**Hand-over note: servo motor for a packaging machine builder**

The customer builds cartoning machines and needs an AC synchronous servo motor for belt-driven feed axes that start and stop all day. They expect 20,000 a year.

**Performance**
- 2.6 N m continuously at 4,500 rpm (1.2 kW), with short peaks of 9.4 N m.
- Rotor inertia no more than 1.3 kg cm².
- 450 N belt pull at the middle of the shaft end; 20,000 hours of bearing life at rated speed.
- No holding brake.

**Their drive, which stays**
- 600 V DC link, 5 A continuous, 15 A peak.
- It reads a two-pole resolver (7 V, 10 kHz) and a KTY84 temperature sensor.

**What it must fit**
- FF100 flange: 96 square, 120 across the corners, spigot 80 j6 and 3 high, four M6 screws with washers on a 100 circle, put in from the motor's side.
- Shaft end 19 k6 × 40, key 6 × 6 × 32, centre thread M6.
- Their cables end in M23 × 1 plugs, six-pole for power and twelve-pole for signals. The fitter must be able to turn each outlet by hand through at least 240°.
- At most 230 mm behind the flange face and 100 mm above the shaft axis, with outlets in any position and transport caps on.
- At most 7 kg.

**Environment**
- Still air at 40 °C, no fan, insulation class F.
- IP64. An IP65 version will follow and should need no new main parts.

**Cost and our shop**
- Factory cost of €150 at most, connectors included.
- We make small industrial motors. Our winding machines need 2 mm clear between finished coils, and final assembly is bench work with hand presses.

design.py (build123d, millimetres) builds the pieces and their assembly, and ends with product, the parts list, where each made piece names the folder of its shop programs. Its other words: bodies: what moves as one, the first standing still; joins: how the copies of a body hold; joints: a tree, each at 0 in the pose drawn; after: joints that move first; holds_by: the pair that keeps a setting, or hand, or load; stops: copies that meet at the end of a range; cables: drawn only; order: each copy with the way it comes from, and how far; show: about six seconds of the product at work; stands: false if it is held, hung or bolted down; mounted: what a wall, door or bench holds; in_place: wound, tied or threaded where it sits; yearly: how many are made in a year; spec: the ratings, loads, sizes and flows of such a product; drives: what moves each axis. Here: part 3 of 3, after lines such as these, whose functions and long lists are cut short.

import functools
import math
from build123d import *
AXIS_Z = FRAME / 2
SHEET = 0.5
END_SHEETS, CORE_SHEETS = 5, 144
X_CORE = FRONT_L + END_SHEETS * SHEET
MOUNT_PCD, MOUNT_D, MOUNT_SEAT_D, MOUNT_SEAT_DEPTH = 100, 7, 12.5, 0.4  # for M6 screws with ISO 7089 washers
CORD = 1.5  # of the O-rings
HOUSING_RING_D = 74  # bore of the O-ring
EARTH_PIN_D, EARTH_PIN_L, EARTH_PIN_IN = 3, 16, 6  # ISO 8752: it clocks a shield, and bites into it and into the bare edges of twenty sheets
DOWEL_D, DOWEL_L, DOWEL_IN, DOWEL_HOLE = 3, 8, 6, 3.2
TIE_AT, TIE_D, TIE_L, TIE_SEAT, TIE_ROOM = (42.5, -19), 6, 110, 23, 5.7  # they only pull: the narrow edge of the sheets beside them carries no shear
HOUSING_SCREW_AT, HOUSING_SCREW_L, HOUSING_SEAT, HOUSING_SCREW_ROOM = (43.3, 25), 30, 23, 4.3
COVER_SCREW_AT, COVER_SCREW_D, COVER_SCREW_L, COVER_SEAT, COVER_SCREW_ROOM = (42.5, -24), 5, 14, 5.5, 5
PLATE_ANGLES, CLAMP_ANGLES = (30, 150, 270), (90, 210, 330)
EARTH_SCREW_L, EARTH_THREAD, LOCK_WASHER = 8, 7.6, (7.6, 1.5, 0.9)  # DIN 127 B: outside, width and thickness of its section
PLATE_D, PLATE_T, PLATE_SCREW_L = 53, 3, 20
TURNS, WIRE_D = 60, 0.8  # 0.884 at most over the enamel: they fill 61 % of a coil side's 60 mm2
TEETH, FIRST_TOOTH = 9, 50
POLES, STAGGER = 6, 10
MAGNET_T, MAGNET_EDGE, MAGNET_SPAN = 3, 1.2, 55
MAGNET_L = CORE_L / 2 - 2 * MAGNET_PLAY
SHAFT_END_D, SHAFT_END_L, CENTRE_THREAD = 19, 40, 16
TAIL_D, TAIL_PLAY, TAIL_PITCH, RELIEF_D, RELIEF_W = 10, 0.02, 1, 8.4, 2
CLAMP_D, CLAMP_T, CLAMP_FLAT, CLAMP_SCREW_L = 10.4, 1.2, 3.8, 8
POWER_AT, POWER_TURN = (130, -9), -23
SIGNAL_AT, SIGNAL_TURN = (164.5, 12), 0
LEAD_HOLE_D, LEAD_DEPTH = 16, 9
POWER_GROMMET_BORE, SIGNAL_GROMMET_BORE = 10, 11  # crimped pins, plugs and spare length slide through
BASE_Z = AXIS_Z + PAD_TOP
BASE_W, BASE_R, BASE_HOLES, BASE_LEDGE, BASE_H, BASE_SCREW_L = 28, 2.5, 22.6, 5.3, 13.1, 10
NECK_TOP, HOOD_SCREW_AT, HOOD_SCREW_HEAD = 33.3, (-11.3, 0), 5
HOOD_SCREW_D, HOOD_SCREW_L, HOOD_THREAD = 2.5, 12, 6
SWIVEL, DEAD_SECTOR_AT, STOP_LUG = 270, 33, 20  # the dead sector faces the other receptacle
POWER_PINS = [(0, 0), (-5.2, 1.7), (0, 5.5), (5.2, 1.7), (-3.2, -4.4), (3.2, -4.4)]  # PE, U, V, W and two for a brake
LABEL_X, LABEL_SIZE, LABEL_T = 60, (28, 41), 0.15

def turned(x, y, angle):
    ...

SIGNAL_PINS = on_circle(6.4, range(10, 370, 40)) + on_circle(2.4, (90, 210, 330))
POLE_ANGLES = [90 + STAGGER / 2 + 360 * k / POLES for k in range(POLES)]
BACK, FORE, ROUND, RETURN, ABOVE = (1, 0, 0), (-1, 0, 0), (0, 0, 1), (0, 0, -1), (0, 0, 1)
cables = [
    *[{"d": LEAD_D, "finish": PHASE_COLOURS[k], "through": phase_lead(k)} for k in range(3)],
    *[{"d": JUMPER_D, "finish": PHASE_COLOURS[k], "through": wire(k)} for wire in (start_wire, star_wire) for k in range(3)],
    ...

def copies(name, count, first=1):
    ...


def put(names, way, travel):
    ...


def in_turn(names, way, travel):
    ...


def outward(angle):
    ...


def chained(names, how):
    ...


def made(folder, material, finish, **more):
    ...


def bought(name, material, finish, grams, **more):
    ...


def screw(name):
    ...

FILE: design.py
def hood_steps(kind, number, pins, turn):
    """The crimped pins go into the insert and the insert into the hood, which then closes the neck."""
    way = (*turned(1, 0, turn), 0)
    return [
        {"group": f"{kind} contacts", "steps": [{"put": [f"{kind} insert-1"]}, put(copies(f"{kind} pin", len(pins)), [-v for v in way], 30)]},
        {"group": f"{kind} head", "steps": [{"put": [f"{kind} receptacle hood-1"]}, put(f"@{kind} contacts", way, 35)]},
        put(f"@{kind} head", ABOVE, 35), put(f"Hood screw-{number}", ABOVE, 20)]


STACK = copies("End sheet", END_SHEETS) + copies("Stator sheet", CORE_SHEETS) + copies("End sheet", END_SHEETS, END_SHEETS + 1)
ROTOR_SHEETS, MAGNETS, COILS, LINERS = copies("Rotor sheet", CORE_SHEETS), copies("Magnet", 2 * POLES), copies("Coil", TEETH), copies("Slot liner", TEETH)
WEDGES, SPLICES, RINGS = copies("Slot wedge", TEETH), [*copies("Lead splice", 3), "Star splice-1"], ["Front balance ring-1", "Balance ring-1"]
CAST = "#b4b4b2 cast aluminium"
POWER_UNIT = "M23 power receptacle size 1, angled, rotatable with friction seal, 630 V 28 A, IP67"
SIGNAL_UNIT = "M23 signal receptacle, angled, rotatable with friction seal, 160 V 7 A, IP67"
RESOLVER_UNIT = "frameless brushless resolver size 15, two-pole, bore 10, 7 V 10 kHz, ratio 0.5, with six-pole socket"
FRONT_BEARING_UNIT = "ball bearing 6204-2RS C3, 20 x 47 x 14, low-friction FKM lip seals on both sides, polyurea grease for 160 C"
REAR_BEARING_UNIT = "ball bearing 6202-2Z C3, 15 x 35 x 11, steel shields on both sides, polyurea grease for 160 C"  # it lies inside the sealed body
NECK_THREAD = {"male": False, "d": HOOD_SCREW_D, "pitch": 0.45, "from": [*HOOD_SCREW_AT, NECK_TOP], "to": [*HOOD_SCREW_AT, NECK_TOP - HOOD_THREAD]}
POWER_RANGE = [DEAD_SECTOR_AT + (360 - SWIVEL) / 2 - 360 - POWER_TURN, DEAD_SECTOR_AT - (360 - SWIVEL) / 2 - POWER_TURN]
SIGNAL_RANGE = [DEAD_SECTOR_AT - SWIVEL / 2 - SIGNAL_TURN, DEAD_SECTOR_AT + SWIVEL / 2 - SIGNAL_TURN]

product = {
    "name": "AC synchronous servo motor, 96 mm flange, 2.6 N m at 4500 rpm, with resolver",
    "yearly": 20000,
    "pieces": {
        "Front shield": made("front_shield", "aluminium A380", CAST),
        "Rear shield": made("rear_shield", "aluminium A380", CAST),
        "Housing": made("housing", "aluminium A380", CAST),
        "Cover": made("cover", "aluminium A380", CAST),
        "Cover gasket": made("cover_gasket", "foam", "grey rubber"),
        "Receptacle gasket": made("receptacle_gasket", "rubber FKM", "black rubber"),
        "Stack O-ring": made("stack_ring", "rubber FKM", "black rubber"),
        "End sheet": made("end_sheet", "electrical steel M400-50A", "#8a8586 steel"),
        "Stator sheet": made("stator_sheet", "electrical steel M400-50A", "#8a8586 steel"),
        "Rotor sheet": made("rotor_sheet", "electrical steel M400-50A", "#8a8586 steel"),
        "Slot liner": made("slot_liner", "PET", "#efe8cf plastic", flexible=True),
        "Slot wedge": made("slot_wedge", "PPS-GF40", "#6b4a2a plastic"),
        "Wire carrier": made("wire_carrier", "PPS-GF40", "#6b4a2a plastic"),
        "End insulator": made("end_insulator", "PPS-GF40", "#6b4a2a plastic"),
        "Label": made("label", "PET", "white plastic"),
        "Shaft": made("shaft", "steel C45", "bright steel"),
        "Balance ring": made("balance_ring", "aluminium 6061-T6", "aluminium"),
        "Front balance ring": made("front_balance_ring", "aluminium 6061-T6", "aluminium"),
        "Clamp plate": made("clamp_plate", "structural steel S355", "zinc steel"),
        "Resolver clamp": made("resolver_clamp", "stainless spring steel 301", "stainless steel"),
        "Resolver guard": made("resolver_guard", "PA6-GF30", "black plastic"),
        "Power cap": made("power_cap", "LDPE", "black plastic"),
        "Signal cap": made("signal_cap", "LDPE", "black plastic"),
        "Coil": bought(f"enamelled copper winding wire {WIRE_D}, grade 2, class 200, {TURNS} turns wound on the tooth and impregnated with epoxy", "copper", "copper", 55),  # only wire and resin are bought
        "Magnet": bought(f"sintered NdFeB arc magnet N38UH, crowned, 15 x {MAGNET_T} x {MAGNET_L:g}, nickel plated", "neodymium", "nickel", 9.9),
        "Rotor wrap": bought("aramid fabric tape with epoxy, wound on 0.3 thick", "fabric", "#c9a43a plastic", 3.4),
        "Temperature sensor": bought("temperature sensor KTY84-130, 2 mA, body and leads in two shrink sleeves, reinforced insulation, tested at 4 kV", "PET", "white plastic", 0.4),
        "Star splice": bought("piercing crimp splice for three enamelled wires, in a class F shrink sleeve", "copper", "yellow plastic", 0.6),
        "Lead splice": bought("piercing crimp splice for enamelled wire and a 0.75 mm2 lead, in a class F shrink sleeve", "copper", "yellow plastic", 0.4),
        "Key": bought("parallel key DIN6885 A 6 x 6 x 32, steel C45", "steel C45", "bright steel", 8.7),
        "Front bearing inner ring": bought(FRONT_BEARING_UNIT, "steel", "bright steel", 30),
        "Front bearing outer ring": bought(FRONT_BEARING_UNIT, "steel", "bright steel", 76),
        "Rear bearing inner ring": bought(REAR_BEARING_UNIT, "steel", "bright steel", 13),
        "Rear bearing outer ring": bought(REAR_BEARING_UNIT, "steel", "bright steel", 32),
        "Wave washer": bought("wave spring washer for bearing 6204, 46.6 x 39.2 x 0.6, free height 3.9, 90 N", "spring steel", "bright steel", 2.3, flexible=True),
        "Circlip": bought("shaft circlip DIN 471 15 x 1, groove 14.3 x 1.1", "spring steel", "blackened spring steel", 0.7),
        "Resolver stator": bought(RESOLVER_UNIT, "steel", "stainless steel", 48),
        "Resolver rotor": bought(RESOLVER_UNIT, "steel", "copper", 22),
        "Resolver nut": screw(f"ISO4032 M{TAIL_D}x{TAIL_PITCH}"),
        "Housing O-ring": {"bought": f"ORING {HOUSING_RING_D}x{CORD}", "material": "rubber FKM", "finish": "black rubber"},
        "Dowel": {"bought": f"ISO2338 {DOWEL_D}x{DOWEL_L}"},
        "Earth pin": bought(f"slotted spring pin ISO 8752 {EARTH_PIN_D} x {EARTH_PIN_L}, heavy duty, 6.32 kN", "spring steel", "oiled spring steel", 0.528, flexible=True),
        # All screws but the earth screw go in with thread locker, which is neither drawn nor listed
        "Tie screw": screw(f"ISO4762 M{TIE_D}x{TIE_L}"),
        "Housing screw": screw(f"ISO4762 M4x{HOUSING_SCREW_L}"),
        "Cover screw": screw(f"ISO4762 M{COVER_SCREW_D}x{COVER_SCREW_L}"),
        "Plate screw": screw(f"ISO4762 M3x{PLATE_SCREW_L}"),
        "Clamp screw": screw(f"ISO4762 M3x{CLAMP_SCREW_L}"),
        "Receptacle screw": screw(f"ISO7045 M3x{BASE_SCREW_L}"),
        "Hood screw": bought("countersunk hexalobular screw ISO 14581 M2.5 x 12", "steel", "zinc steel", 0.5, threads=[{"male": True, "d": HOOD_SCREW_D, "pitch": 0.45, "from": [0, 0, -1.5], "to": [0, 0, -HOOD_SCREW_L]}]),
        "Earth screw": screw(f"ISO7045 M4x{EARTH_SCREW_L}"),
        "Lock washer": bought("spring lock washer M4, DIN 127 B, 4.1 x 7.6 x 0.9", "zinc steel", "zinc steel", 0.19),
        "Earth terminal": bought("crimp ring terminal M4, bare, 0.5-1.5 mm2", "copper, tinned", "tin", 0.6),
        "Power grommet": bought(f"flanged silicone cable grommet for a {LEAD_HOLE_D} hole, bore {POWER_GROMMET_BORE}", "silicone", "#a8402c rubber", 0.8),
        "Signal grommet": bought(f"flanged silicone cable grommet for a {LEAD_HOLE_D} hole, bore {SIGNAL_GROMMET_BORE}", "silicone", "#a8402c rubber", 0.7),
        "Sensor socket": bought("keyed two-pole socket with a round shank, 160 V 2 A, for 130 C", "PA6-GF30", "white plastic", 0.3),
        "Sensor plug": bought("keyed two-pole crimp plug with a friction lock, 160 V 2 A, for 130 C", "PA6-GF30", "white plastic", 0.2),
        "Resolver plug": bought("keyed six-pole crimp plug with a friction lock, 160 V 2 A, for 130 C", "PA6-GF30", "white plastic", 0.5),
        # Hood, hood screw, insert and pins are sold with their receptacle; they are listed apart to go on in turn
        "Power receptacle base": bought(POWER_UNIT, "zinc", "#d8dcdf chrome", 25),
        "Power receptacle neck": bought(POWER_UNIT, "zinc", "#d8dcdf chrome", 20, threads=[NECK_THREAD]),
        "Power receptacle hood": bought("hood with M23 x 1 barrel for the angled power receptacle", "zinc", "#d8dcdf chrome", 55),
        "Power insert": bought("M23 power insert, 6 poles in shrouded chambers, leading earth, keyed, 630 V", "PA6-GF30 V0", "#8c1018 plastic", 6.2),
        "Power pin": bought("crimp pin contact 2 mm, 28 A, gold plated", "brass", "gold", 1),
        "Signal receptacle base": bought(SIGNAL_UNIT, "zinc", "#d8dcdf chrome", 25),
        "Signal receptacle neck": bought(SIGNAL_UNIT, "zinc", "#d8dcdf chrome", 20, threads=[NECK_THREAD]),
        "Signal receptacle hood": bought("hood with M23 x 1 barrel for the angled signal receptacle", "zinc", "#d8dcdf chrome", 55),
        "Signal insert": bought("M23 signal insert, 12 poles, keyed, 160 V", "PA6-GF30 V0", "#1c2a14 plastic", 4.3),
        "Signal pin": bought("crimp pin contact 1 mm, 7 A, gold plated", "brass", "gold", 0.4),
    },

    "bodies": {
        "frame": ["Front shield-1"],
        "rotor": ["Shaft-1", "Key-1", *ROTOR_SHEETS, *MAGNETS, *RINGS, "Rotor wrap-1", "Front bearing inner ring-1", "Rear bearing inner ring-1", "Circlip-1", "Resolver rotor-1", "Resolver nut-1"],
        "power elbow": ["Power receptacle neck-1", "Power receptacle hood-1", "Hood screw-1", "Power insert-1", *copies("Power pin", len(POWER_PINS)), "Power cap-1"],
        "signal elbow": ["Signal receptacle neck-1", "Signal receptacle hood-1", "Hood screw-2", "Signal insert-1", *copies("Signal pin", len(SIGNAL_PINS)), "Signal cap-1"],
    },
    "joins": [
        *chained(STACK[:END_SHEETS + 1], "press"), *chained(STACK[-1 - END_SHEETS:], "press"),
        # An earth pin at each end bites into the shield and into the sheets
        *[["Earth pin-1", name, "press"] for name in ("Front shield-1", STACK[END_SHEETS])], *[["Earth pin-2", name, "press"] for name in ("Rear shield-1", STACK[-1 - END_SHEETS])],
        # The impregnating resin creeps between the interlocked sheets and seals them, and holds all that lies in and on the winding
        *chained(STACK[END_SHEETS:-END_SHEETS], "glue"),
        *[[name, f"Stator sheet-{CORE_SHEETS // 2}", "glue"] for name in LINERS],
        ["End insulator-1", "Stator sheet-1", "glue"], ["End insulator-2", f"Stator sheet-{CORE_SHEETS}", "glue"],
        *[[name, liner, "glue"] for names in (COILS, WEDGES) for name, liner in zip(names, LINERS)],
        ["Wire carrier-1", "End insulator-2", "glue"], *[[name, "Wire carrier-1", "glue"] for name in (*SPLICES, "Temperature sensor-1", "Sensor socket-1")],
        ["Label-1", f"Stator sheet-{round((LABEL_X - X_CORE) / SHEET)}", "glue"], ["Cover gasket-1", "Housing-1", "glue"],
        *chained(ROTOR_SHEETS, "glue"), ["Rotor sheet-1", "Shaft-1", "glue"],
        *[[name, ROTOR_SHEETS[CORE_SHEETS // 4 + k // POLES * CORE_SHEETS // 2], "glue"] for k, name in enumerate(MAGNETS)],
        *[["Rotor wrap-1", name, "glue"] for name in RINGS],
        *[[name, "Shaft-1", "press"] for name in (*RINGS, "Front bearing inner ring-1", "Rear bearing inner ring-1", "Key-1")],
        ["Circlip-1", "Shaft-1", "snap"], ["Resolver nut-1", "Shaft-1", "glue"],
        ["Dowel-1", "Rear shield-1", "press"], ["Stack O-ring-1", "Front shield-1", "press"], ["Stack O-ring-2", "Rear shield-1", "press"],
        ["Power grommet-1", "Rear shield-1", "press"], ["Signal grommet-1", "Housing-1", "press"],
        ["Sensor plug-1", "Sensor socket-1", "press"], ["Resolver plug-1", "Resolver stator-1", "press"],
        ["Resolver guard-1", "Resolver stator-1", "snap"],
        # Inserts and pins latch in by clips of their own, which are not drawn
        *[[f"{kind} insert-1", f"{kind} receptacle hood-1", "press"] for kind in ("Power", "Signal")],
        *[[name, f"{kind} insert-1", "press"] for kind, pins in (("Power", POWER_PINS), ("Signal", SIGNAL_PINS)) for name in copies(f"{kind} pin", len(pins))],
        *[[f"{kind} cap-1", f"{kind} receptacle hood-1", "snap"] for kind in ("Power", "Signal")],
    ],
    "joints": [
        {"name": "shaft", "type": "hinge", "on": "frame", "moves": "rotor", "at": [0, 0, AXIS_Z], "axis": [1, 0, 0]},
        {"name": "power swivel", "type": "hinge", "on": "frame", "moves": "power elbow", "at": [*POWER_AT, BASE_Z], "axis": ABOVE, "range": POWER_RANGE,
         "holds_by": ["Power receptacle base-1", "Power receptacle neck-1"]},
        # The signal elbow has its whole range once the power elbow points away from it
        {"name": "signal swivel", "type": "hinge", "on": "frame", "moves": "signal elbow", "at": [*SIGNAL_AT, BASE_Z], "axis": ABOVE, "range": SIGNAL_RANGE,
         "after": {"power swivel": sum(POWER_RANGE) / 2}, "holds_by": ["Signal receptacle base-1", "Signal receptacle neck-1"]},
    ],
    "stops": [{"joint": f"{kind.lower()} swivel", "at": end, "between": [f"{kind} receptacle neck-1", f"{kind} receptacle base-1"]}
              for kind, ends in (("Power", POWER_RANGE), ("Signal", SIGNAL_RANGE)) for end in ends],
    "drives": [{"joint": "shaft", "by": ["Coil-1", "Magnet-1"], "rated": 2.6, "peak": 9.4, "speed": 4500 * 6, "brake": False}],
    "cables": cables,
    "order": [
        {"group": "stator", "steps": [
            {"put": STACK[:1]}, *in_turn(STACK[1:], BACK, 10),
            put(LINERS, BACK, 85), put("End insulator-1", FORE, 20), put("End insulator-2", BACK, 20),
            {"put": COILS, "in_place": "wound"},
            put(WEDGES, BACK, 95), put("Wire carrier-1", BACK, 15), put(SPLICES, BACK, 20), put("Temperature sensor-1", BACK, 25), put("Sensor socket-1", BACK, 10)]},
        {"group": "rotor", "steps": [
            {"put": ["Shaft-1"]}, put("Front balance ring-1", BACK, 140), *in_turn(ROTOR_SHEETS, BACK, 135), put("Balance ring-1", BACK, 65),
            *[put(name, outward(POLE_ANGLES[k % POLES] - k // POLES * STAGGER), 15) for k, name in enumerate(MAGNETS)],
            {"put": ["Rotor wrap-1"], "in_place": "wound"},
            put(["Front bearing inner ring-1", "Front bearing outer ring-1"], FORE, 70)]},
        # The fixed bearing is clamped in the open shield, where the plate lies in view on its pegs
        {"group": "rear", "steps": [
            {"put": ["Rear shield-1"]}, put(["Rear bearing inner ring-1", "Rear bearing outer ring-1"], FORE, 35), put("Clamp plate-1", FORE, 25), put(copies("Plate screw", 3), BACK, 30),
            put("Earth terminal-1", FORE, 30), put("Lock washer-1", FORE, 30), put("Earth screw-1", FORE, 35),
            put(["Stack O-ring-2", "Earth pin-2"], FORE, 15), put("Dowel-1", BACK, 15)]},
        # The four power leads are threaded, and the rear shield goes on the stack by its pilot and earth pin
        {"group": "stator with shield", "steps": [{"put": ["@stator"]}, put("@rear", BACK, 40)]},
        # The rotor stands in a bush, with its shaft's end on the anvil and its front bearing free; the stator is guided down over it,
        # and a sleeve presses the rear bearing's inner ring home, so that no ball carries the force
        {"group": "stator with rotor", "steps": [{"put": ["@rotor"]}, put("@stator with shield", BACK, 155), put("Circlip-1", BACK, 35)]},
        # The motor is finished upright on its flange, so that washer, seals and clamps lie where they are put
        {"put": ["Front shield-1"]}, put(["Earth pin-1", "Stack O-ring-1"], BACK, 15), put("Wave washer-1", BACK, 35),
        put("@stator with rotor", BACK, 95), put(copies("Tie screw", 4), BACK, 120),
        # The resolver's socket must stay clear of the clamp screws, so its rotor is turned by the hub to electrical zero before the nut locks it;
        # the stator is then turned only to trim that zero, and clamped
        put("Resolver rotor-1", BACK, 30), put("Resolver stator-1", BACK, 30), put("Resolver nut-1", BACK, 15),
        *[put(name, outward(a), 15) for name, a in zip(copies("Resolver clamp", 3), CLAMP_ANGLES)],
        put(copies("Clamp screw", 3), BACK, 25), put("Resolver guard-1", BACK, 30),
        put("Housing O-ring-1", BACK, 35), put("Housing-1", BACK, 35), put(copies("Housing screw", 4), BACK, 45),
        put(["Power grommet-1", "Signal grommet-1"], ABOVE, 10), put(copies("Receptacle gasket", 2), ABOVE, 10),
        *[put([f"{kind} receptacle base-1", f"{kind} receptacle neck-1"], ABOVE, 45) for kind in ("Power", "Signal")],
        put(copies("Receptacle screw", 8), ABOVE, 40),
        *hood_steps("Power", 1, POWER_PINS, POWER_TURN), *hood_steps("Signal", 2, SIGNAL_PINS, SIGNAL_TURN),
        # The signal leads come with both plugs on, which pass neck and grommet and are plugged in through the open rear
        put(["Sensor plug-1", "Resolver plug-1"], BACK, 40),
        put("Cover gasket-1", BACK, 20), put("Cover-1", BACK, 35), put(copies("Cover screw", 2), BACK, 25),
        put(["Key-1", "Label-1"], ABOVE, 15),
        put("Power cap-1", (*turned(1, 0, POWER_TURN), 0), 25), put("Signal cap-1", BACK, 25),
    ],
    "show": [
        {"move": {"power swivel": -157}, "seconds": 1},
        {"move": {"signal swivel": 90}, "seconds": 0.8},
        {"move": {"shaft": 1080}, "seconds": 1.8, "steady": True},
        {"move": {"shaft": 990}, "seconds": 0.4},
        {"move": {"shaft": 1440}, "seconds": 0.8},
        {"move": {"signal swivel": 0}, "seconds": 0.6},
        {"move": {"power swivel": 0}, "seconds": 0.8},
    ],
    "stands": False,
    "mounted": ["Front shield-1"],
    "spec": {
        "grams": 6300, "ip": 64, "volts": 600, "watts": 1200,
        "mates": [["Front shield-1", f"PCD {MOUNT_PCD}"]],
        "loads": [{"joint": "shaft", "newton_metres": 9.4}, {"on": "Shaft-1", "newtons": 450, "way": [0, 0, -1], "at": [-SHAFT_END_L / 2, 0, AXIS_Z]}],
    },
}
